Hand-over note after a visit to a robot rental firm

The firm rents robots by the month to factories for loading machines and stacking pallets. It wants a floor-mounted six-axis industrial arm for heavy work. Its units are moved often, run by strangers and knocked about. With other customers we expect to sell 150 a year.

What they need:
- 100 kg at the tool, with its centre up to 150 mm in front of the tool flange and 100 mm to the side.
- 2,732 mm reach from the first axis to the wrist centre.
- First axis: 150° or more each way, at 80°/s. The two arm axes: 60°/s. The wrist axes: 120°/s.
- Repeatability of ±0.2 mm.
- Their grippers fit ISO 9409-1-100-6-M8. They need nine signal cores and one 8 mm air line at the wrist.
- Our existing cabinet stands apart and plugs in through two size 16B connectors. Supply is 380 V three-phase, 8 kVA.
- IP63, 0 to 45 °C.

Moving and standing:
- No more than 800 kg, ready to lift.
- Their truck's forks are 150 x 60 mm, spread to 1,000 mm over the outer edges, and have a hole for a 12 mm safety pin.
- The base, with whatever the truck lifts it by, stays within 1.1 x 1.1 m. It is held down with M20 anchors.

Hard use:
- If the first axis overruns at full speed, only a cheap part may be lost.
- A damaged cable must be changed with the robot still bolted down.
- After a crash their fitter must find every axis' zero on site, without measuring instruments.

The arm without its cabinet should cost us no more than 25,000 euros to build. Processes and suppliers are open.

The designer's answer:

**1. What the stretched arm asks**

Shoulder 300 mm ahead of axis 1, upper arm 1,170, elbow rise 220 and forearm 1,243 give 300 + 1,170 + √(220² + 1,243²) = 2,732.3 mm; a forearm of 1,242 would miss the reach by 0.7 mm. The flange is 208 mm beyond the wrist centre, so the load hangs 2,432 + 208 + 150 = 2,790 mm from axis 2: 981 N × 2.790 m = 2,740 N m. The arm's own weight adds an estimated 2,930, so axis 2 holds 5,670 N m.

**2. No counterweight at the shoulder**

The reducer chosen for axis 2 is rated at 4,900 N m for life and 12,250 peak. A counterweight 0.4 m behind the shoulder that takes the missing 770 N m weighs 770 / (9.81 × 0.4) = 196 kg. With the specified 655 kg that makes 851 kg, over the limit. A gas balancer adds cost and a wearing part. So axis 2 is up to 16% over its life rating near this pose, which stays open (see Payload).

**3. Six joints, few sizes**

Each joint has a servo motor with brake and absolute encoder, and a cycloidal reducer whose main bearings are the joint's bearings. To save cost, axes 1 and 3 share a motor, and so do axes 5 and 6; reducers 5 and 6 share a frame. Efficiencies are taken as 0.85 per reducer and 0.97 per spur or belt stage.

- Axis 1: about 1,600 kg m² at full stretch. 6,370 N m peak gives 4 rad/s², so 93°/s takes 0.4 s. Tilting: about 7,350 N m at rest and 14,000 at axis 2's peak, against 14,700.
- Axis 2: the motor holds 48 × 171 × 0.85 = 6,980 N m. Sideways tilting from axis 1's drive stays under 6,370, against 11,000.
- Axis 3: needs about 2,220 N m. The reducer is rated at 2,200; the motor holds 3,420. Tilting: about 2,600 against 4,500.
- Axis 4: 981 × √(0.358² + 0.1²) = 365, plus about 20 for the wrist, against 515. Tilting: about 1,950 at rest and 4,550 at axis 3's peak, against 4,900.
- Axis 5: the same 385 against 412. Tilting: about 405 at rest, against 880.
- Axis 6: 981 × 0.1 = 98 against 261. Tilting: 981 × √(0.216² + 0.1²) = 234 at rest, against 880.

**4. Cables through the turning base**

A motor in line with axis 1 would block its centre. The cables would then run round the skirt, of 206 mm radius, and need 1.2 m of moving loop for 330° of turn, where trucks and boots reach it. So reducer 1 is hollow, and its motor stands 135 mm aside on a spur pair. The 47 mm bundle rises through a fixed steel tube with an acetal liner of 54 bore. Axis 4 has the same layout, but no liner, and its tube turns with the forearm.

Axes 2 and 3 need no central passage. Their motors sit in line, and conduits loop past the joints.

**5. Iron to the elbow, aluminium beyond**

One kilogram at the wrist centre costs 9.81 × 2.43 = 24 N m at axis 2. Base, turret and upper arm are ductile iron; elbow, forearm tube, wrist housing and its cover are A356. The plain forearm tube, 144 outside and 128 inside, has a section modulus of 110 cm³: about 1,650 N m gives 15 MPa. The case screws of reducers 3, 4 and 5 go into steel thread inserts. The wrist body is ductile iron, and takes its M6 case screws directly.

The forearm is split 851 mm from the elbow, so that both castings fit our machines.

**6. A narrow wrist**

In line with axis 5, the 192 mm long motor would stand out beyond the cheek and hit the machines that the arm loads. A 25 mm toothed belt puts it 190 mm back, across the forearm. Its plate slides 14 mm, which frees 28 mm of belt, and a cam restores the tension. Motor 6 stands 66 mm beside the tool axis on a spur pair.

**7. An overrun costs one steel block**

A lug on the turret meets a bolted S355 block at 166.6°. The block's neck tapers from 38 to 22 mm, is 40 thick, and bends for good at about 40 × 38² / 4 × 450 MPa / 72 mm = 90 kN, with 450 MPa for steel that hardens as it bends. An estimated 2.3 kJ bends it by about 25 mm. A stalled motor pushes with only 6,370 / 0.22 = 29 kN, so it does not bend the block. But if it still drives in an overrun, the bend grows to 2.3 kJ / (90 − 29 kN) = 38 mm. Shoulders on the base take the side force.

**8. Forks beside the foot**

Pockets under the foot would raise the whole robot. Beside it, two boxes of 168 x 78 mm inside take the forks and make the base 920 mm wide. Forks centred in them measure 740 + 150 = 890 mm over their outer edges. The worst of the eight M20 anchors sees about 10 kN from the 14,000 N m.

**9. Repairs on the customer's floor**

- Entry frames are split, and bushes are slit, so finished cables go in without drawing pins. Only those of axes 4 to 6 share a connector module, and to change one of them its pins are drawn. The leads that flex over axis 5 have their own couplings.
- Two parallel reamed 6 mm holes, one in each link, stand across every joint. A two-pin gauge enters both only at zero, and on axis 6 also a whole turn to either side.
- Two cells in the base keep the encoders' counts while the cabinet is off.
- Gear rooms are filled to three quarters; the remaining air limits the pressure on the seals when warm.

**Making, at 150 a year**

- Sand castings, with 2° nominal draft and 3 mm of stock on most machined faces: the tooling is cheap enough for this number. Each reducer's seats are cut in one set-up where the casting allows it.
- Gears: 16MnCr5, hobbed and case-hardened, with ground bores. The teeth stay unground; the reducers behind them divide their error by 40 or 41.
- Tool flange, cable tubes and end washers: turned C45. Liner: turned acetal.
- Fork pockets and feet: sawn S355, welded. Stop block: plasma-cut, then milled all round.
- Plates, bracket, cam, gauge covers and hub cover: laser-cut sheet. Gaskets: cut from nitrile sheet.
- Bought: motors, reducers, bearings, seals, belt, pulleys, connectors, entry frames, conduit clamps, clips and fasteners.

**Assembly**

1. Fit fork pockets and stop block to the base, then reducer 1 with its cable tube and centre gear.
2. Lower the turret on; fit motor 1, reducer 2 and motor 2.
3. Hang the upper arm. Build the elbow on a bench and bolt it on.
4. Fit forearm tube and empty wrist housing, then lay the harness.
5. Fit reducer 5, its shaft, motor 5 and belt; close the cover.
6. Fit the wrist body with axis 6, plug in, close the base, grease and set the zeros.

**Check against the brief**

- Payload: motors hold it in every pose. Missed on reducer life at full level stretch: axis 2 is 16% over its rating, axis 3 about 1%. The ratings hold at 15 rpm: at its full 25 rpm, axis 5 bears only about 412 × (15 / 25)^0.3 = 353 N m for the same life, against 385 needed. The mean torque, at the mean speed, over the firm's work cycles must be worked out; an axis where it tops the rating needs a larger reducer, which adds mass and cost.
- Reach: met, 2,732.3 mm.
- Turn of axis 1: met, ±165°.
- Speeds: 93, 70, 74, 137, 148 and 233°/s by gearing; to be tested, except that axis 2 misses 60°/s in a lift at full stretch (see Supply). Motors 1 to 3 must run at about 2,000 rpm, above their rated 1,500, and motors 5 and 6 at about 3,100, above 2,870.
- Repeatability: to be tested.
- Tool flange, nine cores and air, 16B connectors: met, with six M8 on a 100 mm circle, a 12-pin socket, an 8 mm line and two 16B housings.
- Supply: missed at full stretch, elsewhere to be tested. Lifting at full stretch and 70°/s takes 5,670 × 1.22 / 0.85 = 8.1 kW on axis 2 alone. Even 60°/s takes 7.0 kW before the losses of motor and driver, and about 7.0 / (0.9 × 0.95) = 8.2 kW with them, at usual efficiencies. So the controller must hold that lift to 45°/s, a limit that isn't set yet. This takes about 8.2 × 45 / 60 = 6.2 kW and leaves the rest to the other axes: does the firm accept that? It also needs a power factor of at least 6.2 / 8 = 0.78; the cabinet's must be worked out.
- IP63 and 0 to 45 °C: to be tested.
- Mass: 655 kg specified. The links add up to an estimated 695 with fork pockets, still under 800, which leaves 105 for stops on axes 2 and 3 and a larger reducer; to be weighed.
- Forks, base size and anchors: met. Forks of 150 x 60 enter 168 x 78 mm, with a 14 mm hole for the 12 mm safety pin; the base is 692 x 920 mm, within 1,100, and has eight 22 mm holes for M20.
- Overrun: the neck's strain at 38 mm must be worked out, and the neck lengthened if it would tear. Then to be tested, together with the arm's bearings, which share the stop's 90 kN × 0.22 m = 20 kN m.
- Cable change and zeroing on site: to be tested with a fitter.
- Cost: not costed; all parts and work must be priced against the 25,000 euros before release. Shared motors, sand castings, unground teeth and no balancer serve it.

Weak spots: only axis 1 has a mechanical stop; the other ranges depend on the controller. With wrong counts after a crash, arm and load could strike someone, so axes 2 and 3 need fixed stops at both ends. This need is missed: the stops' place, stroke and strength must be worked out for the energy at full speed and load while weight and motor still push, on axis 2 with up to 5,670 + 12,250 = 17,920 N m. A load centre on the tool's axis more than about 190 mm off the flange overloads axis 5 at 100 kg. The harness twists by an estimated 160° per metre, where its cables are ordered for 180.

The model below has neither the stops on axes 2 and 3 nor a larger reducer. The zeroing gauges and the back-up cells with their holders must also still be drawn. The model can't be released before the mean torques, the neck's strain and the cost are known, these stops, gauges, cells and any larger reducer are in it, and the firm has answered on the slower lift.

design.py (build123d, millimetres) builds the pieces and their assembly, and ends with product, the parts list, where each made piece names the folder of its shop programs. Its other words: bodies: what moves as one, the first standing still; joins: how the copies of a body hold; joints: a tree, each at 0 in the pose drawn; couples: gears, screws, belts and cables; cables: drawn only; order: each copy with the way it comes from, and how far; show: about six seconds of the product at work; stands: false if it is held, hung or bolted down; mounted: what a wall, door or bench holds; yearly: how many are made in a year; spec: the ratings, loads, sizes and flows of such a product; drives: what moves each axis; tools: tool points with their payload. Part 1 of 5:

FILE: design.py
"""Six-axis arm for 100 kg, 2732 mm reach."""
import math
from collections import defaultdict, namedtuple
from functools import cache

from build123d import *
from build123d.topology import topo_explore_connected_faces


# ---------------------------------------------------------------- axes and pose
SHOULDER_X, SHOULDER_Z = 300, 580  # axis 2 from axis 1 and from the foot
ARM_L = 1170  # axis 2 to axis 3
ELBOW_RISE = 220  # axis 3 to axis 4
FOREARM_L = 1243  # axis 3 to the wrist centre, along axis 4
TOOL_L = 208  # wrist centre to the flange's face
WAIST_TURN = 28
ELBOW_DIP = 2.5
TOOL_DOWN = 90

# ---------------------------------------------------------------- shop standards
DRAFT = 2  # on all patterns
STOCK = 3  # on cast faces that are machined
LEAD = 0.8  # lead-in of pilots and seats
CUTTER_R = 11  # corners of milled pads
Thread = namedtuple("Thread", "pitch core clear head key")
METRIC = {3: Thread(0.5, 2.5, 3.4, 5.5, 2.5), 4: Thread(0.7, 3.3, 4.5, 7, 3), 5: Thread(0.8, 4.2, 5.5, 8.5, 4), 6: Thread(1, 5, 6.6, 10, 5), 8: Thread(1.25, 6.8, 9, 13, 6),
          10: Thread(1.5, 8.5, 11, 16, 8), 12: Thread(1.75, 10.2, 13.5, 18, 10), 16: Thread(2, 14, 17.5, 24, 14)}
Insert = namedtuple("Insert", "d l")  # solid steel thread inserts: the outer thread and the length
INSERTS, INSERT_PITCH, INSERT_SUNK = {6: Insert(10, 14), 8: Insert(12, 15), 10: Insert(14, 18)}, 1.5, 1
Key = namedtuple("Key", "b h l sunk hub")  # DIN 6885 A: width, height, length, depth in the shaft and in the hub
KEY_LARGE, KEY_MIDDLE, KEY_SMALL, KEY_SHORT = Key(10, 8, 50, 5, 3.3), Key(6, 6, 32, 3.5, 2.8), Key(6, 6, 25, 3.5, 2.8), Key(6, 6, 14, 3.5, 2.8)
Ring = namedtuple("Ring", "d od w")  # a bearing or a lip seal
BEARING_6816, BEARING_6812, BEARING_7004, BEARING_6804 = Ring(80, 100, 10), Ring(60, 78, 10), Ring(20, 42, 12), Ring(20, 32, 7)
SEAL_70, SEAL_50, SEAL_40, SEAL_28, SEAL_25 = Ring(70, 90, 10), Ring(50, 68, 8), Ring(40, 55, 7), Ring(28, 40, 7), Ring(25, 35, 7)
JOURNAL_GRIP, SEAL_GRIP = 0.01, 0.25  # journals (k5) and the lip seals' rubber jackets are so much over size
LOCK_WASHERS, BONDED_SEAL = {4: Ring(4.3, 7, 0.5), 6: Ring(6.4, 10, 0.7), 10: Ring(10.5, 16, 1)}, Ring(10.7, 16, 1.5)
Wave = namedtuple("Wave", "d od t free newtons")  # a wave washer: it lies behind the floating outer ring of a pair of bearings, and takes up 0.5 of error either way
WAVES, WAVE_GAP, WAVE_BITE = {BEARING_6816: Wave(90, 99, 0.8, 5, 150), BEARING_6812: Wave(70, 77, 0.7, 4.5, 120), BEARING_6804: Wave(26.4, 31.6, 0.4, 3, 50)}, 1.6, 0.2
SQUEEZE = 0.2  # of O-rings and gaskets
GASKET_T = 1.5
GASKET_GAP = GASKET_T * (1 - SQUEEZE)
PLUG_M, PLUG_PITCH, PLUG_L, PLUG_COLLAR, PLUG_SEAL = 10, 1, 8, 14, 1  # DIN 908 M10x1 on a copper ring


def polar(r, *angles):
    return [(r * math.cos(math.radians(a)), r * math.sin(math.radians(a))) for a in angles]


def spaced(count, first=0.0):
    return [first + k * 360 / count for k in range(count)]


def triple(first, *spread):
    """Three groups of angles, between the cranks of a reducer."""
    return [a + s for a in spaced(3, first) for s in spread]


def mirrored(*points):
    """Each point in all four quarters."""
    return [(sx * x, sy * y) for x, y in points for sx in (1, -1) for sy in (1, -1)]


def around(places, points):
    return [(x + u, y + v) for x, y in places for u, v in points]


def facing(way, level, u=0, v=0):
    """The plane that looks along +x, -x, +y, -y, +z or -z at that coordinate; u and v are the other two, in the order x, y, z."""
    k, sign = "xyz".index(way[1]), 1 if way[0] == "+" else -1
    origin = [u, v]
    origin.insert(k, level)
    return Plane(origin, x_dir=(0, 1, 0) if k == 0 else (1, 0, 0), z_dir=[sign * (i == k) for i in range(3)])


def behind(plane, z=0):
    """The plane at z along the given one, looking the other way."""
    return Plane(plane.offset(z).origin, x_dir=plane.x_dir, z_dir=-plane.z_dir)


def radial(plane, r, angle, z=0):
    """The plane that looks outward at r from the given one's axis; its x runs round that axis."""
    return Plane(plane.location * Rot(0, 0, angle) * facing("+x", r, 0, z).location)


def leaning(plane, angle):
    """The plane, tipped toward its own y."""
    return Plane(plane.location * Rot(-angle, 0, 0))


def flipped(points):
    """The same points as seen from behind."""
    return [(x, -y) for x, y in points]


# ---------------------------------------------------------------- servo motors, each with oil seal, brake and absolute encoder
Flange = namedtuple("Flange", "size t pilot circle m shaft shaft_l end_m key seal")
FRAME_180 = Flange(180, 18, 114.3, 200, 12, 35, 65, 10, KEY_LARGE, SEAL_40)  # the 180 servo flange
FRAME_130 = Flange(130, 12, 110, 145, 8, 22, 57, 6, KEY_MIDDLE, SEAL_28)  # the 130 servo flange
FRAME_80 = Flange(80, 8, 70, 90, 6, 19, 35, 6, KEY_SMALL, SEAL_25)  # the 80 servo flange
MOTOR_TAPS = {12: 20, 8: 16, 6: 11}  # depth of thread for the motors' screws
PILOT_H, COLLAR_H = 3, 4  # the pilot and the shaft's shoulder stand so far off the flange
MOTOR_CORD = 1.5  # O-ring round the pilot of a motor that closes a gear room
Motor = namedtuple("Motor", "frame body_l brake_l cap cap_l socket kg kw torque amps brake")  # torque and brake: N m, continuous
MAIN_MOTOR = Motor(FRAME_180, 190, 45, 110, 55, 28, 21, 4, 25, 11, 35)
SHOULDER_MOTOR = Motor(FRAME_180, 235, 45, 110, 55, 28, 33, 7.5, 48, 20, 50)
ROLL_MOTOR = Motor(FRAME_130, 170, 35, 96, 38, 28, 8.5, 1.5, 4.8, 4, 8)
WRIST_MOTOR = Motor(FRAME_80, 156, 30, 80, 36, 12, 4.2, 1.2, 4, 3.3, 5)

# ---------------------------------------------------------------- cycloidal reducers
# Their z runs from the housing's face toward the output. case: points, thread; out: groups of points, thread.
# N m: rated (for a life of 6000 hours), peak (in starts and stops), tilt (on the main bearings, which bear twice that for a moment).
# race: the width of a main bearing; discs: the room between the two, in which the cycloid discs run.
Reducer = namedtuple("Reducer", "pilot pilot_l flange flange_t nose nose_l carrier out_d out_z bore race discs cord ring_r case out case_pin out_pin pin ratio kg rated peak tilt rollers", defaults=(False,))
REDUCER_1 = Reducer(300, 25, 378, 77, 378, 77, 260, 260, 86, 76, 24, 30, 3, 72, (polar(168, 45, 90, 135, 180, 225, 310), 16), [(polar(102, *triple(0, -25, 0, 25)), 16)],
                    polar(168, 157.5), polar(102, 60), 12, 41, 68, 2550, 6370, 14700, rollers=True)
REDUCER_2 = Reducer(300, 28, 376, 17, 292, 88, 264, 264, 97, 35, 20, 45, 3, 78, (polar(168, *spaced(16)), 12), [(polar(120, *triple(90, -31, -18.6, -6.2, 6.2, 18.6, 31)), 12), (polar(95, *triple(90, -10, 10)), 16)],
                    polar(172, 11.25), polar(105, 270), 10, 171, 57, 4900, 12250, 11000)
REDUCER_3 = Reducer(222, 38, 264, 16, 222, 70, 190, 190, 80, 35, 14, 50, 3, 43, (polar(123, *spaced(16, 11.25)), 10), [(polar(76, *triple(90, -15, 0, 15)) + polar(56, *triple(90, 0)), 12)],
                    polar(123, 22.5), polar(68, 270), 8, 161, 30, 2200, 5500, 4500)
REDUCER_4 = Reducer(204, 46, 244, 14, 196, 20, 168, 200, 38, 54, 16, 21, 2, 68, (polar(113, *spaced(8)), 8), [(polar(92, *spaced(12, 15)), 10)],
                    polar(113, 157.5), polar(92, 270), 8, 40, 20, 980, 2450, 4900, rollers=True)
REDUCER_5 = Reducer(124, 18, 160, 40, 160, 40, 104, 104, 50, 27, 10, 14, 2, 26, (polar(71.5, *spaced(16, 11.25)), 6), [(polar(38, *triple(90, -15, 15)), 10)],
                    polar(71.5, 180), polar(38, 30), 6, 126, 6, 412, 1030, 880)
REDUCER_6 = REDUCER_5._replace(bore=23, case=(polar(71.5, *spaced(8, 22.5)), 6), out=[(polar(43, *triple(60, -13, 13)), 10)], out_pin=polar(38, 120), ratio=41)
# Cases 3, 4 and 5 are screwed to aluminium, into steel thread inserts that pull out at 1.5 times the preload of class 12.9 or more. At the low end of a wrench's scatter, and with a friction of 0.15,
# they slip at 9300, 2700 and 1870 N m, against 6630 (the brake's stop), 1550 and 1030; case 4 lifts at 9000 N m.
CASE_SCREW_L, IN_ALUMINIUM = {2: 40, 3: 35, 4: 30, 5: 55, 6: 50}, (3, 4, 5)
OUTER_RING_R = 121.5  # a second O-ring in the face of carrier 1 runs outside its screws
CASE_JACKS, CASE_JACK_M = polar(172, *spaced(2, 56.25)), 10  # in the flange of reducer 2
GREASE_WAY, CARRIER_GAP = 6, 2  # between a case and the flange of its carrier
RATED_RPM, REDUCER_PLAY = 15, 0.06  # the output speed that "rated" holds for; the pilots are so much under their H7 seats
CARRIER_SUNK, CARRIER_TAPS = 16, 28  # counterbores of the screws that go through carrier 1; their blind threads in the base
TAP_DEEP = 2.2  # tapped holes of the reducers, in diameters
PIN_L, PIN_GRIP = {12: 30, 10: 24, 8: 20, 6: 16}, 0.02  # ISO 2338 dowels, half in each part; the hole that holds one is so much under size
INPUT_HUB, INPUT_STEM, INPUT_L = SEAL_50.d, 32, 143  # input gears of axes 2 and 3: seal track, stem, reach from the motor's flange

# ---------------------------------------------------------------- spur stages of axes 1, 4 and 6
Stage = namedtuple("Stage", "module pinion wheel width")
STAGE_1, STAGE_4, STAGE_6 = Stage(2.5, 26, 82, 20), Stage(2, 27, 88, 16), Stage(1.5, 30, 58, 14)
BACKLASH = 0.05  # of each gear, in modules
Hollow = namedtuple("Hollow", "bearing seal seat flange circle m tube_bore tube_flange tube_circle tube_l tube_ring")
HOLLOW_1, HOLLOW_4 = Hollow(BEARING_6816, SEAL_70, 90, 132, 58, 6, 60, 100, 43, 188, 72), Hollow(BEARING_6812, SEAL_50, 68, 106, 46, 6, 40, 80, 33, 160, 50)
SUN_L, SUN_FLANGE, SUN_STEP, SEAL_GAP = 16, 8, 5, 2  # along the centre gear: sun teeth, flange, step to the far bearing, gap to the seal
TUBE_FLANGE_T, TUBE_M, TRACK_L, TRACK_STEP = 6, 5, 50, 0.4
TUBE_COLLAR_Z, TUBE_COLLAR_PLAY, TUBE_GROOVE_Z, TUBE_GROOVE_W, TUBE_CORD = 17, 0.15, 10, 2.5, 2  # the collar whose O-ring seals in the carrier's bore
Pinion = namedtuple("Pinion", "stage frame length teeth_l hub bore_l")
PINION_1, PINION_4, PINION_6 = Pinion(STAGE_1, FRAME_180, 64, 24, 54, 64), Pinion(STAGE_4, FRAME_130, 60, 20, 40, 60), Pinion(STAGE_6, FRAME_80, 61, 16, 38, 33)
WASHER_LARGE, WASHER_SMALL = Ring(11, 45, 5), Ring(6.6, 28, 4)  # end washers
WASHER_ROOM, WASHER_M6, WASHER_M10 = 30, Ring(6.4, 12, 1.6), Ring(10.5, 20, 2)
WHEEL_6_Z, WHEEL_6_HUB = 23, 4  # above the housing's face; hub toward the upper bearing


def offset_of(stage):
    return stage.module * (stage.pinion + stage.wheel) / 2


def wheel_z(reducer):
    """Where the centre gear of a hollow reducer lies on its flange."""
    return -(reducer.pilot_l + SUN_L + SUN_FLANGE)


def far_bearing_z(reducer, stage):
    return wheel_z(reducer) - stage.width - SUN_STEP


# ---------------------------------------------------------------- belt of axis 5, HTD 5M
BELT_PITCH, BELT_W, BELT_C, PULLEY_TEETH = 5, 25, 190, 36
BELT_BACK, BELT_LAND = 1.17, 0.57  # outside and inside the pitch line
BELT_TOOTH = [(0.58, 1.94), (1.07, 1.61), (1.44, 0.97), (1.8, 0)]
PULLEY_HUB, PULLEY_HUB_L, PULLEY_L, PULLEY_FLANGE, PULLEY_FLANGE_T, PULLEY_BORE_L = 28, 10, 40, 63, 1.5, 33
PULLER_HOLES, PULLER_M = polar(20, 90, 270), 5
PULLEY_R = PULLEY_TEETH * BELT_PITCH / (2 * math.pi)

# ---------------------------------------------------------------- base; +x is its front
FOOT_X, FOOT_Y, FOOT_T, FOOT_CORNER = 345, 318, 30, 60
ANCHORS, ANCHOR_D, ANCHOR_SPOT = mirrored((291, 212), (223, 279)), 22, 42  # for M20
FOOT_PINS, FOOT_PIN_D = [(238, -226), (-238, 226)], 12
CONE_FOOT_R, CONE_TOP_R, BASE_H, BASE_WALL, BASE_ROOF = 234, 191, 120, 14, 36
RIB_ANGLES, RIB_T, RIB_TIP = (26, -26), 18, 348
OUTRIGGER_X, OUTRIGGER_Y, OUTRIGGER_H, OUTRIGGER_EDGE = 136, 280, 114, 7
BAY_L, BAY_Y = 204, 216  # the bay in each outrigger, which is open toward the fork pocket
BOX_BACK, BOX_FRONT, BOX_Y, BOX_H = -314, -242, 150, 198  # connector box
BOX_WINDOW, BOX_WINDOW_Z, FOOT_NOTCH = (250, 118), 77, 176  # the foot is cut back for the plugs of the cabinet's cables
BOX_STEP_X, BOX_STEP_Y, BOX_STEP_Z = -260, 100, 174  # over the stop block
# The box has a floor and a wall toward the base's open room. The cables pass it in two sealing frames, whose ways let a motor's plug (35 x 46) or a socket's insert (84 x 34) through
PARTITION_X, ENTRY_WAY, ENTRY_SIZE, ENTRY_T = -232, (88, 38), (114, 48), 14
TUNNEL_Y, TUNNEL_ROOM = 136, 65  # from the box to the room under the cone
BASE_BORE = 120
FORK_L, FORK_W, FORK_H, FORK_WALL, FORK_R, FORK_Z, FORK_HOLE = 300, 180, 90, 6, 9, 82, 14
# A foot is welded along each pocket, and bolted from above to the floor of the bay; the pocket's wall leans on the outrigger's cheeks. In a jolt of 2 g its walls see 170 MPa
FORK_FOOT, FORK_SEAT, FORK_BOLTS = (170, 50, 20), (196, 70), [(x, -28) for x in (-66, -22, 22, 66)]
# The turret's lug meets a buffer of the stop block at 166.6 degrees. In an overrun at full speed, reach and load (2.3 kJ with the rotor) the block's tapered neck bends along its whole length,
# at 85 to 100 kN over 24 mm and with 18% of strain; its head then still stands 30 over the screws. The lug gets 1450 N m, and breaks at 2700.
STOP_X, STOP_Z, STOP_T, STOP_PLAY, STOP_H = -217, 84, 40, 0.5, 111
STOP_FOOT, STOP_CORNER, STOP_FILLET = (146, 28), CUTTER_R + 1, 6  # length and height
STOP_NECK, STOP_NECK_Z = (38, 22), 90  # its width on the foot and under the head
STOP_HEAD, STOP_NOSE_Z, STOP_CREST = (64, 10), 95, 16  # length, and height of its noses
STOP_SCREWS, STOP_SHOULDER = [(0, -56), (0, 56)], (26, 16)  # width and height
BUFFER_D, BUFFER_L, BUFFER_M, BUFFER_STUD = 10, 3, 4, 6  # close under the root of the lug
PLATE_SIZE, PLATE_T = (284, 150), 4  # connector plate
PLATE_SCREWS = mirrored((134, 67), (45, 67))
SOCKET_CUT, SOCKET_FLANGE, SOCKET_SCREWS = (86, 36), (114, 44), mirrored((51.5, 16))  # 16B bulkhead housing
SOCKETS = [(-62, 32), (62, 32)]  # power and brakes, encoders
USER_PORTS, PORT_M, PORT_PITCH = [(72, -28), (104, -28)], 16, 1.5  # nine signal cores, air
EARTH_AT, BASE_EARTH_AT, BASE_EARTH_DEEP = (36, -28), (-20, -20), 52  # on the plate; on the far wall of the box
BOARD_SIZE, BOARD_T, BOARD_AT, BOARD_SCREWS, STANDOFF_L = (110, 50), 1.6, (-52, -28), mirrored((50, 20)), 12  # encoder back-up board
LID_SIZE, LID_T, LID_OPENING, LID_SCREWS = (136, 66), 2.5, (114, 54), mirrored((62.5, 20))  # the board comes out on this lid
BOARD_PLUG, CELLS, CELL_PEGS, CELL_PEG_D = (44, 1.25), [(10, 10), (10, -10)], [(-2.75, -6), (-49.23, 6)], 2.64  # the plus pins of two Keystone 2460 holders

# ---------------------------------------------------------------- turret
SKIRT_Z, SKIRT_R, SKIRT_TOP, SKIRT_TOP_R = 200, 206, 282, 201
STEP_R, STEP_Z = 154, 322
SKIRT_SCREW_Z = 262  # floor of the counterbores
LUG_X, LUG_D, LUG_Z, LUG_BOSS, LUG_TOP, LUG_HOLE, LUG_ROOT = 220, 32, 160, 23, 226, 8, 4
MOTOR_1_Z, MOTOR_1_PAD = 315, 194
DRUM_FACE, DRUM_BACK, DRUM_R, DRUM_TAPER, DRUM_WALL, MOTOR_2_Y = -55, 95, 198, 7, 12, 12
WEB_X, WEB_KNEE, WEB_T, WEB_RIM, WEB_BACK, WEB_EDGE, WEB_BLEND = -140, 466, 18, 16, 8, 4, 8
WINDOW_X, WINDOW_W, WINDOW_TOP = 10, 110, 418
BRACE_FOOT = (186, 256)  # where the drum's brace leaves the skirt
SKIRT_WALL, SKIRT_BOSS = 13, 24
TURRET_GATE, TURRET_GATE_Y = (24, 32), -6
WEB_PAD, WEB_PAD_SIZE, WEB_HOLES = (-28, 486), (80, 110), mirrored((14, 27))  # takes a stop for the upper arm, where a cell wants one
BRACKET_X, BRACKET_Z, BRACKET_W, BRACKET_T, BRACKET_UP, BRACKET_OUT = 145, 380, 76, 6, 38, 108
BRACKET_SCREWS, BRACKET_CLAMP = [(-22, 27), (22, 27)], 90
CLIP_Z = 385  # the clip of the cables to motors 1 and 2, behind the web

# ---------------------------------------------------------------- upper arm, from axis 2
ARM_LOW_R, ARM_TOP_R, ARM_WAIST = 163, 134, 101
ARM_IN, ARM_PARTING, ARM_CREASE, ARM_CROWN, ARM_COLLAR, ARM_WALL = -105, -168, -222, -258, -88, 10
LOW_FACET, TOP_FACET = [(-200, -175), (-214, 0), (-259, 255)], [(-202, 145), (-214, 0), (-259, -250)]  # y, z from the hub: the slopes round the pockets
Hub = namedtuple("Hub", "z way pocket mouth mouth_w floor dish clamp clamp_turn")
LOW_HUB, TOP_HUB = Hub(0, 1, 139, 174, 128, -183, 70, 150, 0), Hub(ARM_L, -1, 113, 150, 122, -180, 36, 122, 16)
ARM_GATE = (28, 24)
CARRIER_SEAT = 5  # depth of the carriers' pilots in the arm

# ---------------------------------------------------------------- elbow housing, from axis 3
ELBOW_FACE, ELBOW_BACK, ELBOW_R, MOTOR_3_Y, ELBOW_WALL = -72, 100, 137, 3, 11
ROLL_R, ROLL_REAR, ROLL_FACE = 127, 116, 232
BROW_X, BROW_Z, BROW_Y, BROW_FOOT, ELBOW_WEB = 204, 96, -88, 12, -26  # the slanted front wall, and the web behind it
GEARBOX_FRONT, GEARBOX_H, GEARBOX_Y, MOTOR_4_X = 190, 144, 186, 100
FIN_X, FIN_TOP, FIN_T, FIN_WINDOW, FIN_CLAMP = -28, 297, 18, (86, 74), (0, 236)  # the web behind axis 4
TOP_BARS, TOP_BAR_W, TOP_BAR_Y, TOP_BAR_Z, TOP_BAR_HOLES = (134, 204), 16, 48, 352, 36

# ---------------------------------------------------------------- forearm, along axis 4
ROOT_X, ROOT_T, ROOT_D, TUBE_D, TUBE_WALL = 248, 44, 210, 144, 8  # the rim of the root flange reaches back over the carrier of reducer 4
JOINT_X, JOINT_SEAM = 851, 0.2  # tube and wrist housing are two castings, each short enough for the machines, that meet on the face under their screws
JOINT_SCREWS, JOINT_PIN, JOINT_PILOT, JOINT_PILOT_L, JOINT_BORE, JOINT_T, JOINT_WALL = polar(48, *spaced(8, 22.5)), polar(48, 90), 124, 4, 66, 26, 16
JOINT_SEAT_D, JOINT_SEAT_W, DRIVER_WAY, DRIVER_WAY_Y = 120, 5, (44, 68), -56  # the turned seat of their washers; the notch through which a straight driver reaches them

# ---------------------------------------------------------------- wrist housing, from the wrist centre
NECK_ROWS = [(-397, -72, 72, 72, 2), (-340, -90, 70, 73, 2.2), (-285, -114, 67, 74, 2.7), (-230, -127, 63, 74, 3.2), (-175, -127, 58, 74, 3.6), (-120, -127, 52, 76, 3.8), (-65, -127, 46, 78, 3.8)]  # x, y0, y1, half height, fullness
NECK_WALL = 10
SCOOP, SCOOP_END = [(-262, 46), (-175, 0), (-66, -58)], (-286, 84)
CHEEK_FACE, CHEEK_OUT, CHEEK_R, CHEEK_TAIL_R, CHEEK_RIM = -64, -130, 84, 76, 15
MOTOR_5_Y, MOTOR_5_WALL, MOTOR_5_HOLE = -112, 10, (88, 86)
# The motor plate slides 14 toward axis 5, which gives the belt 28 of slack where it needs 17 to pass a flange; a cam at its edge pushes it back, and up to 2 further
SLIDE_T, SLIDE_SIZE, SLIDE_AT, SLIDE_SLACK, SLIDE_TAKE_UP = 8, (138, 92), 21, 14, 2
SLIDE_SCREWS = [(76, 0), (76, 37), (76, -37)]
CAM_X, CAM_D, CAM_THROW, CAM_KEY = 113, 34, 8, 8  # its screw, from the motor; it is turned with a hexagon key
RETAINER_D, RETAINER_BORE, RETAINER_T, RETAINER_SCREWS = 66, 37, 2.5, polar(27.5, *spaced(3))
RETAINER_GAP = 0.3  # the input bearings stand so far out of their seat, and the retainer clamps their outer rings
COVER_T, COVER_H, COVER_WALL, COVER_FOOT, COVER_SLOPE = 9, 36, 5, 17, 19  # flange; whole height; dome set in at its foot, and again at its top
COVER_BOSS, COVER_BOSS_H, COVER_EDGE = 16, 5, 8
PORTS_AT = [(-334, 16), (-334, -16)]  # user ports on the far side
PORT_Y = 66

# ---------------------------------------------------------------- wrist body and tool flange, from the wrist centre
YOKE_R, YOKE_FACE, YOKE_BACK = 66, -17, 7
POT_R, POT_FACE, POT_TOP, POT_CROWN, POT_CROWN_R = 84, -139, -111, -86, 56
POT_LUG, POT_LUG_X = (12, 9), 80  # width and height of the two lugs at the foot of the yoke; their reach
MOTOR_6_Z, SHELF, SHELF_T, SHELF_BOSS, PINION_ROOM = -52, 86, 13, 37, 56
HUB_COVER_R, HUB_COVER_T, HUB_COVER_CUT, HUB_COVER_SCREWS = 62, 1.5, 47, polar(53, 0, 60, 120, 180)
TOOL_D, TOOL_T = 125, 26
TOOL_SCREWS, TOOL_PIN, TOOL_RECESS, TOOL_RECESS_L = polar(50, *spaced(6, 30)), polar(50, 0), 63, 6  # ISO 9409-1-100-6-M8: rim 125 h8, recess 63 H7

# ---------------------------------------------------------------- mastering
# Across each joint stand two reamed holes. A gauge with two pins goes into both only at that axis' zero (axis 5: tool down)
GAUGE_D, GAUGE_L = 6, 7
GAUGE_COVER, GAUGE_COVER_T, GAUGE_COVER_CORNER, GAUGE_COVER_PITCH = (72, 14), 1, 3, 56  # the plates over those on skirt, drum, cheek and pot
GAUGE_1_Z, GAUGE_2_TURN, GAUGE_2_Y, GAUGE_5_Y, GAUGE_6_Z = 236, 8, -47, -74, -127  # the middles of these plates
BASE_GAUGE_Z, ARM_GAUGE_Y, ELBOW_GAUGE_Y, ROLL_GAUGE_Z, ROOT_GAUGE_Z, TOOL_GAUGE_Z = 104, -120, -60, -12, 33, 10  # the other holes
GAUGE_4_TURN = -22.5  # between two screws of the case

# ---------------------------------------------------------------- harness
Clip = namedtuple("Clip", "d w wall legs screw end m")
TURRET_CLIP, LOOP_CLIP = Clip(25, 15, 2.8, 2, 23.5, 31, 6), Clip(14, 12, 2.3, 1.6, 14, 20, 5)  # DIN 3016
CONDUIT_D, CLAMP_SIZE, CLAMP_SCREWS = 42, (72, 30, 59), [(-29, 0), (29, 0)]
BUSH_L, BUSH_RIM, BUSH_FLANGE_T, BUSH_GRIP = 16, 4, 3, 2  # the open bush over the tube of axis 1, and the one that holds the lines at the end of the forearm tube
# Nothing grips the bundle (47 across) between the base's entry frames and the turret's clips: it lies in a loose loop in the base, in a sleeve, and rises through a smooth liner.
# Each line has 1.2 m or more there, and is twisted by axis 1 through 160 degrees a metre at most, where it is made for 180
LINER_BORE, LINER_PLAY, LINER_GRIP, LINER_SEAT_L, LINER_LIP, LINER_COLLAR, LINER_MOUTHS = 54, 0.4, 0.08, 20, 5, (66, 3), (2, 3)
BASE_LOOP_R, BASE_LOOP_Z, BASE_LOOP_TURNS, BASE_SLEEVE_D = 150, 32, range(135, -46, -45), 50
# The cables of motor 6 cross axis 5 in a sleeve between two clips, one on a pillar in the wrist housing and one on the hub cover
PILLAR_AT, PILLAR_Y, PILLAR_L, PILLAR_STUD, PILLAR_BOSS, PILLAR_CLIP_TURN = (-143, -68), -21.5, 25, 8, 16, -105
HUB_CLIP_AT, HUB_CLIP_TURN = polar(55, 154)[0], 216
# They are leads of their own, which part from the harness at two couplings over motor 5
COUPLING_D, COUPLING_L, COUPLINGS_AT = 15, 56, [(-236, 20.5, 48), (-236, 5, 48)]
# Each line: its diameter, its place in the bundle, and its angle in the bush of the forearm
Strand = namedtuple("Strand", "d r angle wrist", defaults=(None,))
BUNDLE_R, BRANCH_R, WRIST_R = 12.5, 23, 14  # the ring round the thickest that goes on; those that leave in the turret; the ring in that bush
BRANCH_SHIFT = 6.5  # with those that leave, the bundle's middle lies so far from the ring's
POWER_LINES = {1: Strand(11, BRANCH_R, 20), 2: Strand(13, BRANCH_R, -19), 3: Strand(11, 0, 0), 4: Strand(9, BUNDLE_R, 44), 5: Strand(7, BUNDLE_R, 126, 180), 6: Strand(7, BUNDLE_R, 286, 60)}
ENCODER_LINES = {1: Strand(6, BRANCH_R, 50), 2: Strand(6, BRANCH_R, -52), 3: Strand(6, BUNDLE_R, 0), 4: Strand(6, BUNDLE_R, 88), 5: Strand(6, BUNDLE_R, 164, 240), 6: Strand(6, BUNDLE_R, 323, 120)}
USER_LINES = [Strand(7, BUNDLE_R, 246, 0), Strand(8, BUNDLE_R, 204, 300)]  # signals, air
LINES = [*POWER_LINES.values(), *ENCODER_LINES.values(), *USER_LINES]
ENTRY_PITCH = 14
ENTRY_HOLES = {n: (ENTRY_PITCH * (n - 3.5), (-1) ** n * ENTRY_PITCH / 2) for n in POWER_LINES}  # in a frame, in line with the socket's pins of axis n
USER_HOLES = flipped([ENTRY_HOLES[4], ENTRY_HOLES[6]])  # in the encoders' frame

# ---------------------------------------------------------------- where the links, reducers and motors stand
BASE = Rot(0, 0, -WAIST_TURN)
ARM = Pos(SHOULDER_X, 0, SHOULDER_Z)
ELBOW = ARM * Pos(0, 0, ARM_L) * Rot(0, ELBOW_DIP, 0)
FOREARM = ELBOW * Pos(0, 0, ELBOW_RISE)
WRIST = FOREARM * Pos(FOREARM_L, 0, 0)
FACE_1, FACE_2, FACE_3 = facing("-z", SKIRT_Z), facing("-y", DRUM_FACE, SHOULDER_X, SHOULDER_Z), facing("-y", ELBOW_FACE)
FACE_4, FACE_5, FACE_6 = facing("+x", ROLL_FACE, 0, ELBOW_RISE), facing("+y", CHEEK_FACE), facing("-z", POT_FACE)
SEAT_1, SEAT_2, SEAT_3 = facing("+z", MOTOR_1_Z, 0, offset_of(STAGE_1)), facing("+y", MOTOR_2_Y, SHOULDER_X, SHOULDER_Z), facing("+y", MOTOR_3_Y)
SEAT_4, SEAT_5, SEAT_6 = facing("-x", MOTOR_4_X, offset_of(STAGE_4), ELBOW_RISE), facing("+y", MOTOR_5_Y, -BELT_C, 0), facing("+z", MOTOR_6_Z, 0, offset_of(STAGE_6))

# ================================================================ features
# A recess is round, a pad has round corners; both go from "over" above their plane to "depth" under it.
# bare: the diameter that is open already; island: one that is left standing; fit: a pilot or seat, H7; lead: its lead-in.
Recess = namedtuple("Recess", "label plane d depth over bare island fit at lead", defaults=(0, 0, 0, 0, False, (0, 0), LEAD))
Pad = namedtuple("Pad", "label plane size depth over at", defaults=(0, 0, (0, 0)))
Holes = namedtuple("Holes", "label plane points d depth kind over pitch", defaults=("drill", 0, 0))  # kind: drill, tap, ream or flat


def outline(*points):
    """A polygon; a third number rounds that corner."""
    with BuildSketch() as shape:
        Polygon(*[p[:2] for p in points], align=None)
        for x, y, *radius in points:
            if radius:
                fillet(shape.vertices().sort_by_distance((x, y, 0))[0], radius[0])
    return shape.sketch if shape.face().normal_at().Z > 0 else Sketch([-shape.face()])


def turned(*profile):
    """The solid that a profile of (r, z) sweeps about z."""
    with BuildPart() as body:
        revolve(Plane.XZ * outline(*profile), Axis.Z)
    return body.part


def drafted(sketch, plane, amount, taper=DRAFT, edge=0):
    """A sketch drawn out of its plane with draft; edge rounds its far end."""
    with BuildPart() as body:
        extrude(plane * sketch, abs(amount), dir=plane.z_dir * math.copysign(1, amount), taper=taper)
        if edge:
            fillet(body.faces().sort_by(Axis(plane.origin, plane.z_dir * amount))[-1].edges(), edge)
    return body.part


def blend(radius, *bodies):
    """Adds bodies to the part that is being built, and rounds the inside corners that they make with it."""
    def is_inside_corner(edge):
        sides = [Face(face).normal_at(edge @ 0.5) for face in topo_explore_connected_faces(edge, whole)]
        return len(sides) == 2 and sides[0].get_angle(sides[1]) > 25 and whole.is_inside(edge @ 0.5 + (sides[0] - sides[1]).normalized() * 0.2)
    add(list(bodies))
    whole = solid()
    fillet([edge for edge in edges(Select.NEW) if is_inside_corner(edge)], radius)


def round_corners(radius, *points):
    """Rounds the edge of the part that lies nearest to each point."""
    for point in points:
        fillet(min(edges(), key=lambda edge: (edge @ 0.5 - Vector(point)).length), radius)


def tap_drill(holes):
    """Diameter and depth of the hole that is drilled before the tap or the reamer."""
    if holes.kind == "ream":
        return round(holes.d) - 0.2, holes.depth + 0.5
    pitch = holes.pitch or METRIC[holes.d].pitch
    return math.ceil(10 * (holes.d - pitch) - 0.1) / 10 if holes.pitch else METRIC[holes.d].core, holes.depth + 2.5 * pitch


def cutter(cut):
    """What one recess, pad or hole takes away, about its own middle."""
    if isinstance(cut, Pad):
        with BuildPart() as pad:
            with BuildSketch(Plane.XY.offset(-cut.depth)):
                RectangleRounded(*cut.size, CUTTER_R)
            extrude(amount=cut.depth + cut.over)
        return pad.part
    r = cut.d / 2
    if isinstance(cut, Recess):
        mouth = [(r, -cut.lead), (r + cut.lead, 0)] if cut.fit and cut.lead else [(r, cut.over)]
        return turned((cut.island / 2, -cut.depth), (r, -cut.depth), *mouth, (cut.island / 2, mouth[-1][1]))
    wall, (d, depth) = [(0, cut.over), (r, cut.over), (r, -cut.depth)], tap_drill(cut) if cut.kind in ("tap", "ream") else (cut.d, cut.depth)
    if d < cut.d:
        wall += [(d / 2, -cut.depth), (d / 2, -depth)]
    return turned(*wall, (0, -depth - (0 if cut.kind == "flat" else 0.3 * d)))


def machine(*cuts):
    """Takes the cuts out of the part that is being built."""
    tools = [cut.plane.location * Pos(*p) * tool for cut in cuts for tool in [cutter(cut)] for p in (cut.points if isinstance(cut, Holes) else [cut.at])]
    if tools:
        add(tools, mode=Mode.SUBTRACT)


def reducer_seat(n, reducer, face, cored):
    """Pilot bore, screws and dowel for a reducer's case."""
    points, m = reducer.case
    taps = (Holes(f"thread inserts {n}", face, points, INSERTS[m].d, INSERT_SUNK + INSERTS[m].l + 2, "tap", pitch=INSERT_PITCH) if n in IN_ALUMINIUM
            else Holes(f"case screws {n}", face, points, m, CASE_SCREW_L[n] - reducer.flange_t + 3, "tap"))
    return [Recess(f"pilot of reducer {n}", face, reducer.pilot, reducer.pilot_l + 1, bare=cored, fit=True), taps,
            Holes(f"case dowel {n}", face, reducer.case_pin, reducer.pin - PIN_GRIP, PIN_L[reducer.pin] / 2, "ream")]


def motor_screws(frame):
    return polar(frame.circle / 2, *spaced(4, 45))


def motor_seat(n, frame, seat, cored=0, wet=False):
    """Where grease reaches the motor's face, a gland for an O-ring takes the place of the lead-in."""
    gland = [Recess(f"gland for the O-ring of motor {n}", seat, frame.pilot + 2.8 * MOTOR_CORD, MOTOR_CORD * (1 - SQUEEZE), bare=frame.pilot - 1)] * wet
    return [Recess(f"pilot of motor {n}", seat, frame.pilot, PILOT_H + 2, bare=cored, fit=True, lead=0 if wet else LEAD), *gland,
            Holes(f"screws of motor {n}", seat, motor_screws(frame), frame.m, MOTOR_TAPS[frame.m], "tap")]


def input_seal_seat(seat, wall):
    floor = seat.offset(-PILOT_H - 2)
    return [Recess("seat of the input seal", floor, SEAL_50.od, SEAL_50.w + 0.5, fit=True), Recess("way for the input gear", floor.offset(-SEAL_50.w - 0.5), SEAL_50.d + 6, wall)]


def centre_gear_seats(reducer, stage, hollow, face, wall):
    mouth = face.offset(far_bearing_z(reducer, stage))
    floor = mouth.offset(-hollow.bearing.w - WAVE_GAP)
    return [Recess("face of the bearing boss", mouth, hollow.bearing.od + 30, over=STOCK),
            Recess("seat of the centre bearing and its wave washer", mouth, hollow.bearing.od, hollow.bearing.w + WAVE_GAP, fit=True),
            Recess("seat of the tube's seal", floor, hollow.seal.od, hollow.seal.w + SEAL_GAP - WAVE_GAP, fit=True),
            Recess("way for the cable tube", floor.offset(WAVE_GAP - hollow.seal.w - SEAL_GAP), tube_way(hollow), wall)]


def tube_way(hollow):
    return hollow.seal.d + 4


# Each gear room is filled to three quarters and plugged at room temperature: the air that is left keeps it under 0.4 bar at 70 C, which its lip seals bear.
Port = namedtuple("Port", "plane point wall over", defaults=(STOCK,))  # grease goes in on the input side of each reducer, and the old comes out on its output side


def port_thread(port):
    return Holes("grease port", port.plane, [port.point], PLUG_M, port.wall, "tap", pitch=PLUG_PITCH)


def grease_port(port):
    return [Holes("spot face of the grease plug", port.plane, [port.point], PLUG_COLLAR + 4, 0, "flat", port.over), port_thread(port)]


def gauge_hole(seat):
    return Holes("hole for the mastering gauge", seat, [(0, 0)], GAUGE_D, GAUGE_L, "ream", 2)


def gauge_cover_screws(seat, r):
    """Where the two screws of a plate with this radius meet the casting."""
    turn = math.degrees(GAUGE_COVER_PITCH / (2 * r + GAUGE_COVER_T))
    return [Plane(seat.location * Pos(0, 0, -r) * Rot(0, side * turn, 0) * Pos(0, 0, r)) for side in (1, -1)]


def covered_gauge_holes(seat, r, lean=0):
    """The gauge's hole is square to the joint's axis, as its fellow is; only the cover leans with the wall."""
    return [gauge_hole(seat), *[Holes("screw of the gauge cover", plane, [(0, 0)], 3, 6, "tap", 1) for plane in gauge_cover_screws(leaning(seat, lean), r)]]


def tangent_point(point, centre, r, side):
    """Where a line from the point touches the circle."""
    dx, dy = point[0] - centre[0], point[1] - centre[1]
    angle = math.atan2(dy, dx) + side * math.acos(r / math.hypot(dx, dy))
    return centre[0] + r * math.cos(angle), centre[1] + r * math.sin(angle)


# ================================================================ base
BASE_TOP, BASE_UNDER, BOX_FACE = facing("+z", BASE_H), facing("-z", 0), facing("-x", BOX_BACK, 0, BOX_WINDOW_Z)
CARRIER_1_SEAT = BASE_TOP.offset(SKIRT_Z - REDUCER_1.out_z - BASE_H)
STOP_SEAT, EARTH_SEAT, ENTRY_SEAT = facing("+z", STOP_Z, STOP_X, 0), BOX_FACE.offset(-BASE_EARTH_DEEP), BOX_FACE.offset(BOX_BACK - PARTITION_X)
EARTH_PAD_AT = (BASE_EARTH_AT[0] - 10, BASE_EARTH_AT[1])
FORK_SEATS = [facing("+y", OUTRIGGER_Y, 0, FORK_Z), facing("-y", -OUTRIGGER_Y, 0, FORK_Z)]
FORK_FLOORS = [Plane(Rot(0, 0, turn) * Pos(0, OUTRIGGER_Y, FORK_Z - FORK_H / 2)) for turn in (0, 180)]  # under the edge where foot and pocket meet
BASE_FOOT_CUTS = [[Pad("foot", BASE_UNDER, (2 * FOOT_X + 16, FOOT_Y + 16), over=STOCK, at=(0, side * FOOT_Y / 2))] for side in (1, -1)]
BASE_TOP_CUTS = [Recess("top face", BASE_TOP, 2 * CONE_TOP_R + 4, over=STOCK, bare=BASE_BORE - 10),
                 Recess("pilot of carrier 1", BASE_TOP, REDUCER_1.out_d, BASE_H - CARRIER_1_SEAT.origin.Z, bare=BASE_BORE - 10, fit=True),
                 Holes("carrier screws 1", CARRIER_1_SEAT, flipped(REDUCER_1.out[0][0]), 16, CARRIER_TAPS, "tap"),
                 Holes("carrier dowel 1", CARRIER_1_SEAT, flipped(REDUCER_1.out_pin), REDUCER_1.pin - PIN_GRIP, PIN_L[REDUCER_1.pin] / 2, "ream"),
                 Pad("seat of the stop block", STOP_SEAT, (STOP_T + 4, STOP_FOOT[0] + STOP_PLAY), over=BASE_H - STOP_Z - 4),
                 Holes("screws of the stop block", STOP_SEAT, STOP_SCREWS, 16, STOP_Z - TUNNEL_ROOM + 5, "tap")]
BASE_ANCHOR_CUTS = [[Holes("spot faces of the anchors", facing("+z", FOOT_T), [p for p in ANCHORS if p[1] * side > 0], ANCHOR_SPOT, 2, "flat"),
                     Holes("anchor holes", facing("+z", FOOT_T), [p for p in ANCHORS if p[1] * side > 0], ANCHOR_D, FOOT_T + 1),
                     Holes("dowel of the foot", facing("+z", FOOT_T), [p for p in FOOT_PINS if p[1] * side > 0], FOOT_PIN_D, FOOT_T + 1, "ream")] for side in (1, -1)]
BASE_FORK_CUTS = [[Pad("face for the fork pocket", seat, (2 * OUTRIGGER_X + 50, FORK_H + 6), over=STOCK + 3), Pad("seat of the fork foot", floor, FORK_SEAT, over=STOCK + 3, at=(0, 12 - FORK_SEAT[1] / 2)),
                   Holes("bolts of the fork foot", floor, FORK_BOLTS, 16, 23, "tap")] for seat, floor in zip(FORK_SEATS, FORK_FLOORS)]
BASE_BOX_CUTS = [Pad("face for the connector plate", Plane((BOX_BACK, 0, BOX_H / 2), x_dir=(0, 0, 1), z_dir=(-1, 0, 0)), (BOX_H + 30, 2 * BOX_Y + 24), over=STOCK + 9),
                 Holes("screws of the connector plate", BOX_FACE, PLATE_SCREWS, 5, 11, "tap"),
                 Pad("pad for the earth lug", EARTH_SEAT, (48, 26), over=STOCK, at=EARTH_PAD_AT), Holes("earth screw", EARTH_SEAT, [BASE_EARTH_AT], 6, 11, "tap"),
                 Pad("face for the cable entry frames", ENTRY_SEAT, (2 * SOCKETS[1][0] + ENTRY_SIZE[0] + 10, ENTRY_SIZE[1] + 4), over=STOCK, at=(0, SOCKETS[1][1]))]
CONE_LEAN = (CONE_FOOT_R - CONE_TOP_R - 1) / (BASE_H - 4 - FOOT_T)
BASE_GAUGE = radial(Plane.XY, CONE_FOOT_R - CONE_LEAN * (BASE_GAUGE_Z - FOOT_T), 0, BASE_GAUGE_Z)
BASE_HOLES = [Holes("screws of the cable entry frames", ENTRY_SEAT, around(SOCKETS, SOCKET_SCREWS), 4, 8, "tap"), gauge_hole(BASE_GAUGE)]


def box_step(wall=0):
    """What the box's top front edge lacks; with a wall, what its room lacks."""
    x, y, z = BOX_STEP_X - wall, BOX_STEP_Y + wall, BOX_STEP_Z - wall
    return drafted(outline((x, -y, 8), (BOX_FRONT + 20, -y), (BOX_FRONT + 20, y), (x, y, 8)), facing("+z", BOX_H + 1), z - BOX_H - 1, edge=4)


@cache
def base_pattern():
    parting, lean = Plane.XY.offset(-STOCK), math.tan(math.radians(DRAFT))
    side = [(FOOT_X, FOOT_Y - FOOT_CORNER), (FOOT_X - FOOT_CORNER, FOOT_Y), (OUTRIGGER_X + 10, FOOT_Y), (OUTRIGGER_X + 10, OUTRIGGER_Y - 6)]
    half = side + [(-x, y) for x, y in side[::-1]]
    notch = [(-FOOT_X, FOOT_NOTCH), (BOX_BACK + 6, FOOT_NOTCH), (BOX_BACK + 6, -FOOT_NOTCH), (-FOOT_X, -FOOT_NOTCH)]
    with BuildPart() as base:
        add(drafted(outline(*[(x, y, 4) for x, y in half + notch + [(-x, -y) for x, y in half]]), parting, FOOT_T + STOCK, edge=3))
        blend(6, turned((0, 0), (CONE_FOOT_R + CONE_LEAN * FOOT_T, 0), (CONE_TOP_R + 1, BASE_H - 4), (CONE_TOP_R, BASE_H + STOCK), (0, BASE_H + STOCK)))
        blend(3, drafted(outline(*[(x, y, 12) for x, y in ((OUTRIGGER_X + 3, OUTRIGGER_Y + 6), (-OUTRIGGER_X - 3, OUTRIGGER_Y + 6), (-OUTRIGGER_X - 3, -OUTRIGGER_Y - 6), (OUTRIGGER_X + 3, -OUTRIGGER_Y - 6))]), parting, OUTRIGGER_H + STOCK, edge=OUTRIGGER_EDGE))
        back = BOX_BACK - STOCK - BOX_H * lean - 1.5
        blend(4, drafted(outline((back, -BOX_Y - 6, 12), (BOX_FRONT + 4, -BOX_Y - 6, 12), (BOX_FRONT + 4, BOX_Y + 6, 12), (back, BOX_Y + 6, 12)), parting, BOX_H + STOCK, edge=4))
        add(box_step(), mode=Mode.SUBTRACT)
        blend(6, drafted(outline((BOX_FRONT - 20, -TUNNEL_Y), (-120, -TUNNEL_Y), (-120, TUNNEL_Y), (BOX_FRONT - 20, TUNNEL_Y)), parting, STOP_Z + 2 * STOCK, edge=4))  # cable tunnel
        inner, (wide, high) = STOP_FOOT[0] / 2 - STOCK, STOP_SHOULDER
        shoulder = outline((BOX_FRONT - 8, 0), (-150, 0), (-150, wide), (BOX_FRONT - 8, wide))
        add([drafted(shoulder, facing("+z", STOP_Z, 0, y), high, edge=3) for y in (inner, -inner - wide)])
        with BuildPart(mode=Mode.PRIVATE) as rib:
            extrude(Plane.XZ * outline((CONE_TOP_R - 10, FOOT_T - 8), (RIB_TIP + 14, FOOT_T - 8), (CONE_TOP_R - 10, BASE_H - 2)), RIB_T, both=True)
            add(drafted(outline((100, -RIB_T / 2 - 2), (400, -RIB_T / 2 - 2), (400, RIB_T / 2 + 2), (100, RIB_T / 2 + 2)), Plane.XY, BASE_H + 5), mode=Mode.INTERSECT)
            fillet([e for e in rib.edges() if e.length > 150 and e.center().Z > FOOT_T], 5)
        blend(5, *[Rot(0, 0, angle) * rib.part for angle in RIB_ANGLES])
        window = outline((BAY_L / 2, BAY_Y, 8), (BAY_L / 2, FOOT_Y), (-BAY_L / 2, FOOT_Y), (-BAY_L / 2, BAY_Y, 8))
        hollow = drafted(window, facing("+z", OUTRIGGER_H + 1), FORK_FLOORS[0].origin.Z + STOCK - OUTRIGGER_H - 1, edge=4)
        add([hollow, Rot(0, 0, 180) * hollow], mode=Mode.SUBTRACT)
        round_corners(3, *[(0, side * BAY_Y, OUTRIGGER_H) for side in (1, -1)])  # the rims of the bays
    return base.part

@cache
def base_core():
    """The room under the cone and the tunnel, down into its print; the room of the box hangs on it by the two ways for the cables."""
    under, back, floor = BASE_H - BASE_ROOF, BOX_BACK + BASE_WALL - 1, Plane.XY.offset(BASE_WALL)
    with BuildPart() as core:
        add(turned((0, -40), (CONE_FOOT_R - 23, -40), (CONE_FOOT_R - 20, -STOCK), (CONE_FOOT_R - 21, FOOT_T), (CONE_TOP_R - BASE_WALL, under + 18, 10), (150, under + 18, 6), (132, under, 6), (BASE_BORE / 2, under, 5),
                   (BASE_BORE / 2 - 1, BASE_H + 30), (0, BASE_H + 30)))
        add(drafted(outline((PARTITION_X + BASE_WALL, -BOX_Y + 28, 10), (-110, -BOX_Y + 32), (-110, BOX_Y - 32), (PARTITION_X + BASE_WALL, BOX_Y - 28, 10)), Plane.XY.offset(-40), TUNNEL_ROOM + 40, 1, edge=6))
        with Locations(*flipped(REDUCER_1.out[0][0])):  # bosses keep the holes of the carrier's screws blind
            add(turned((0, under - 14), (15, under - 14, 4), (18, under + 12), (0, under + 12)), mode=Mode.SUBTRACT)
        add(drafted(outline((back, -BOX_Y + 20, 10), (BOX_FRONT - 10, -BOX_Y + 20, 10), (BOX_FRONT - 10, BOX_Y - 20, 10), (back, BOX_Y - 20, 10)), floor, BOX_H - 2 * BASE_WALL, 1, edge=6))
        add(box_step(BASE_WALL), mode=Mode.SUBTRACT)
        with BuildSketch(ENTRY_SEAT.offset(STOCK)):  # the niche for the frames
            with Locations((0, SOCKETS[1][1])):
                RectangleRounded(BOX_WINDOW[0] + 2, ENTRY_SIZE[1] + 8, CUTTER_R)
        extrude(amount=2 * BASE_WALL)
        with BuildSketch(ENTRY_SEAT.offset(STOCK)):
            with Locations(*SOCKETS):
                RectangleRounded(*ENTRY_WAY, 4)
        extrude(amount=-2 * BASE_WALL)
        with BuildSketch(EARTH_SEAT.offset(STOCK)):  # boss of the earth screw
            with Locations(EARTH_PAD_AT):
                SlotOverall(42, 22)
        extrude(amount=-BASE_WALL, mode=Mode.SUBTRACT)
        with BuildSketch(BOX_FACE.offset(0.5)):  # the window opens when its face is milled
            RectangleRounded(*BOX_WINDOW, CUTTER_R)
        extrude(amount=-2 * BASE_WALL)
    return core.part


def make_base():
    with BuildPart() as base:
        add(base_pattern())
        add(base_core(), mode=Mode.SUBTRACT)
        for cuts in (*BASE_FOOT_CUTS, BASE_TOP_CUTS, *BASE_ANCHOR_CUTS, *BASE_FORK_CUTS, BASE_BOX_CUTS, BASE_HOLES):
            machine(*cuts)
    return base.part


# ================================================================ turret
SKIRT_SCREWS = facing("+z", SKIRT_SCREW_Z)
BRACKET_SEAT, WEB_SEAT = facing("-y", DRUM_FACE, BRACKET_X, BRACKET_Z), facing("-y", DRUM_FACE, *WEB_PAD)
VENT_1, FILL_1, FILL_2 = Port(facing("+z", STEP_Z - 6), (-118, 48), 24, 6), Port(facing("+y", SKIRT_TOP_R - 2, 0, 246), (0, 0), 13, 6), Port(SEAT_2, (0, 132), 30)
CLIP_SEAT = facing("+y", WEB_BACK, WEB_X + WEB_RIM / 2, CLIP_Z)
SKIRT_LEAN, DRAFT_LEAN = (SKIRT_R - SKIRT_TOP_R) / (SKIRT_TOP - SKIRT_Z - 1), math.tan(math.radians(DRAFT))
LARGE_COVER_R = SKIRT_TOP_R + 3
GAUGE_1 = radial(Plane.XY, SKIRT_R - SKIRT_LEAN * (GAUGE_1_Z - SKIRT_Z - 1), 0, GAUGE_1_Z)
GAUGE_2 = radial(FACE_2, DRUM_R + 1 + DRAFT_LEAN * GAUGE_2_Y, GAUGE_2_TURN, DRUM_FACE - GAUGE_2_Y)
SKIRT_DRAFT = math.degrees(math.atan(SKIRT_LEAN))


def case_counterbores(far):
    """On the far side of the web, or on the near side and behind it."""
    return [Holes("counterbore of a case screw", SKIRT_SCREWS, [p], 26, 0, "flat", STEP_Z + 1 - SKIRT_SCREW_Z) for p in sorted(flipped(REDUCER_1.case[0])) if (p[1] > 1) == far]


TURRET_UNDER_CUTS = [Recess("face of the skirt", FACE_1, 2 * (LUG_X - LUG_D / 2) - 4, over=STOCK + 4.5, bare=REDUCER_1.pilot - 14),
                     Recess("pilot of reducer 1", FACE_1, REDUCER_1.pilot, REDUCER_1.pilot_l + 1, bare=REDUCER_1.pilot - 14, fit=True),
                     *centre_gear_seats(REDUCER_1, STAGE_1, HOLLOW_1, FACE_1, 28),
                     Holes("case screws 1", FACE_1, REDUCER_1.case[0], METRIC[16].clear, SKIRT_SCREW_Z - SKIRT_Z + 2),
                     Holes("case dowel 1", FACE_1, REDUCER_1.case_pin, REDUCER_1.pin - PIN_GRIP, PIN_L[REDUCER_1.pin] / 2, "ream")]
TURRET_TOP_CUTS = [Pad("face for motor 1", SEAT_1, (MOTOR_1_PAD - 8, MOTOR_1_PAD + 14), over=STOCK + 5, at=(0, 10)), *motor_seat(1, FRAME_180, SEAT_1, wet=True),
                   Recess("way for pinion 1", SEAT_1.offset(-PILOT_H - 2), 84, 24), *case_counterbores(True), *grease_port(VENT_1)]
TURRET_SKIRT_CUTS = case_counterbores(False)
TURRET_FILL_CUTS = grease_port(FILL_1)
TURRET_FRONT_CUTS = [Recess("face of the drum", FACE_2, 2 * DRUM_R + 4, over=STOCK, bare=REDUCER_2.pilot - 12), *reducer_seat(2, REDUCER_2, FACE_2, REDUCER_2.pilot - 12),
                     Pad("pad of the conduit bracket", BRACKET_SEAT, (BRACKET_W + 8, BRACKET_UP + 16), over=STOCK, at=(0, BRACKET_UP / 2)), Pad("accessory pad", WEB_SEAT, WEB_PAD_SIZE, over=STOCK)]
TURRET_WEB_HOLES = [Holes("screws of the conduit bracket", BRACKET_SEAT, BRACKET_SCREWS, 6, 11, "tap"), Holes("accessory holes", WEB_SEAT, WEB_HOLES, 8, 22, "tap"),
                    Holes("screw of the cable clip", CLIP_SEAT, [(0, 0)], 6, 11, "tap")]
TURRET_RIM_HOLES = [*covered_gauge_holes(GAUGE_1, LARGE_COVER_R, SKIRT_DRAFT), *covered_gauge_holes(GAUGE_2, LARGE_COVER_R, DRAFT),
                    Holes("hole through the lug", facing("-z", LUG_Z - 1), [(LUG_X, 0)], LUG_HOLE, LUG_TOP - LUG_Z + 2)]
TURRET_BACK_CUTS = [Recess("face for motor 2", SEAT_2, 240, over=STOCK), *motor_seat(2, FRAME_180, SEAT_2), *input_seal_seat(SEAT_2, 20), *grease_port(FILL_2)]


def web_outline(inset=0):
    """Side view of the web behind the drum."""
    centre, knee = (SHOULDER_X, SHOULDER_Z), (WEB_X + inset, WEB_KNEE - inset / 2)
    return outline((WEB_X + inset, SKIRT_TOP + inset * 3.2), (SHOULDER_X - 120, SKIRT_TOP + inset * 3.2), centre, tangent_point(knee, centre, DRUM_R - 3 - inset, -1), (*knee, 110 - inset))


def brace_outline(inset=0):
    """Side view of the brace under the drum."""
    centre, foot = (SHOULDER_X, SHOULDER_Z), (BRACE_FOOT[0] - inset, BRACE_FOOT[1] + inset)
    return outline((MOTOR_1_PAD / 2 + 8 + inset, foot[1]), foot, tangent_point(foot, centre, DRUM_R - 1 - inset, 1), centre, (MOTOR_1_PAD / 2 + 8 + inset, SHOULDER_Z))


def window_outline(grown=0):
    w, top = WINDOW_W / 2 + grown, WINDOW_TOP + grown
    return outline((WINDOW_X - w, STEP_Z + 1 - grown), (WINDOW_X + w, STEP_Z + 1 - grown), (WINDOW_X + w, top, w - 6), (WINDOW_X - w, top, w - 6))


def step_top(y):
    """The top of the step falls away from the parting."""
    return STEP_Z - 6 * y / 220


def web_blend(front):
    """The hollow with which the web runs into the step, on either side of the window."""
    foot, toe = step_top(front), front + WEB_BLEND + 2
    with BuildPart() as cove:
        extrude(Plane.YZ * outline((2 - front, foot - 4), (2 - front, foot + WEB_BLEND + 2), (-front, foot + WEB_BLEND + 2), (-front, foot, WEB_BLEND), (-toe, step_top(toe)), (-toe, foot - 4)), STEP_R, both=True)
        add(turned((0, foot - 5), (STEP_R - 7, foot - 5), (STEP_R - 20, foot + 12), (0, foot + 12)), mode=Mode.INTERSECT)
        with BuildSketch(facing("-y", 0, WINDOW_X, foot)):
            Rectangle(WINDOW_W + 5, 40)
        extrude(amount=toe + 1, mode=Mode.SUBTRACT)
    return cove.part
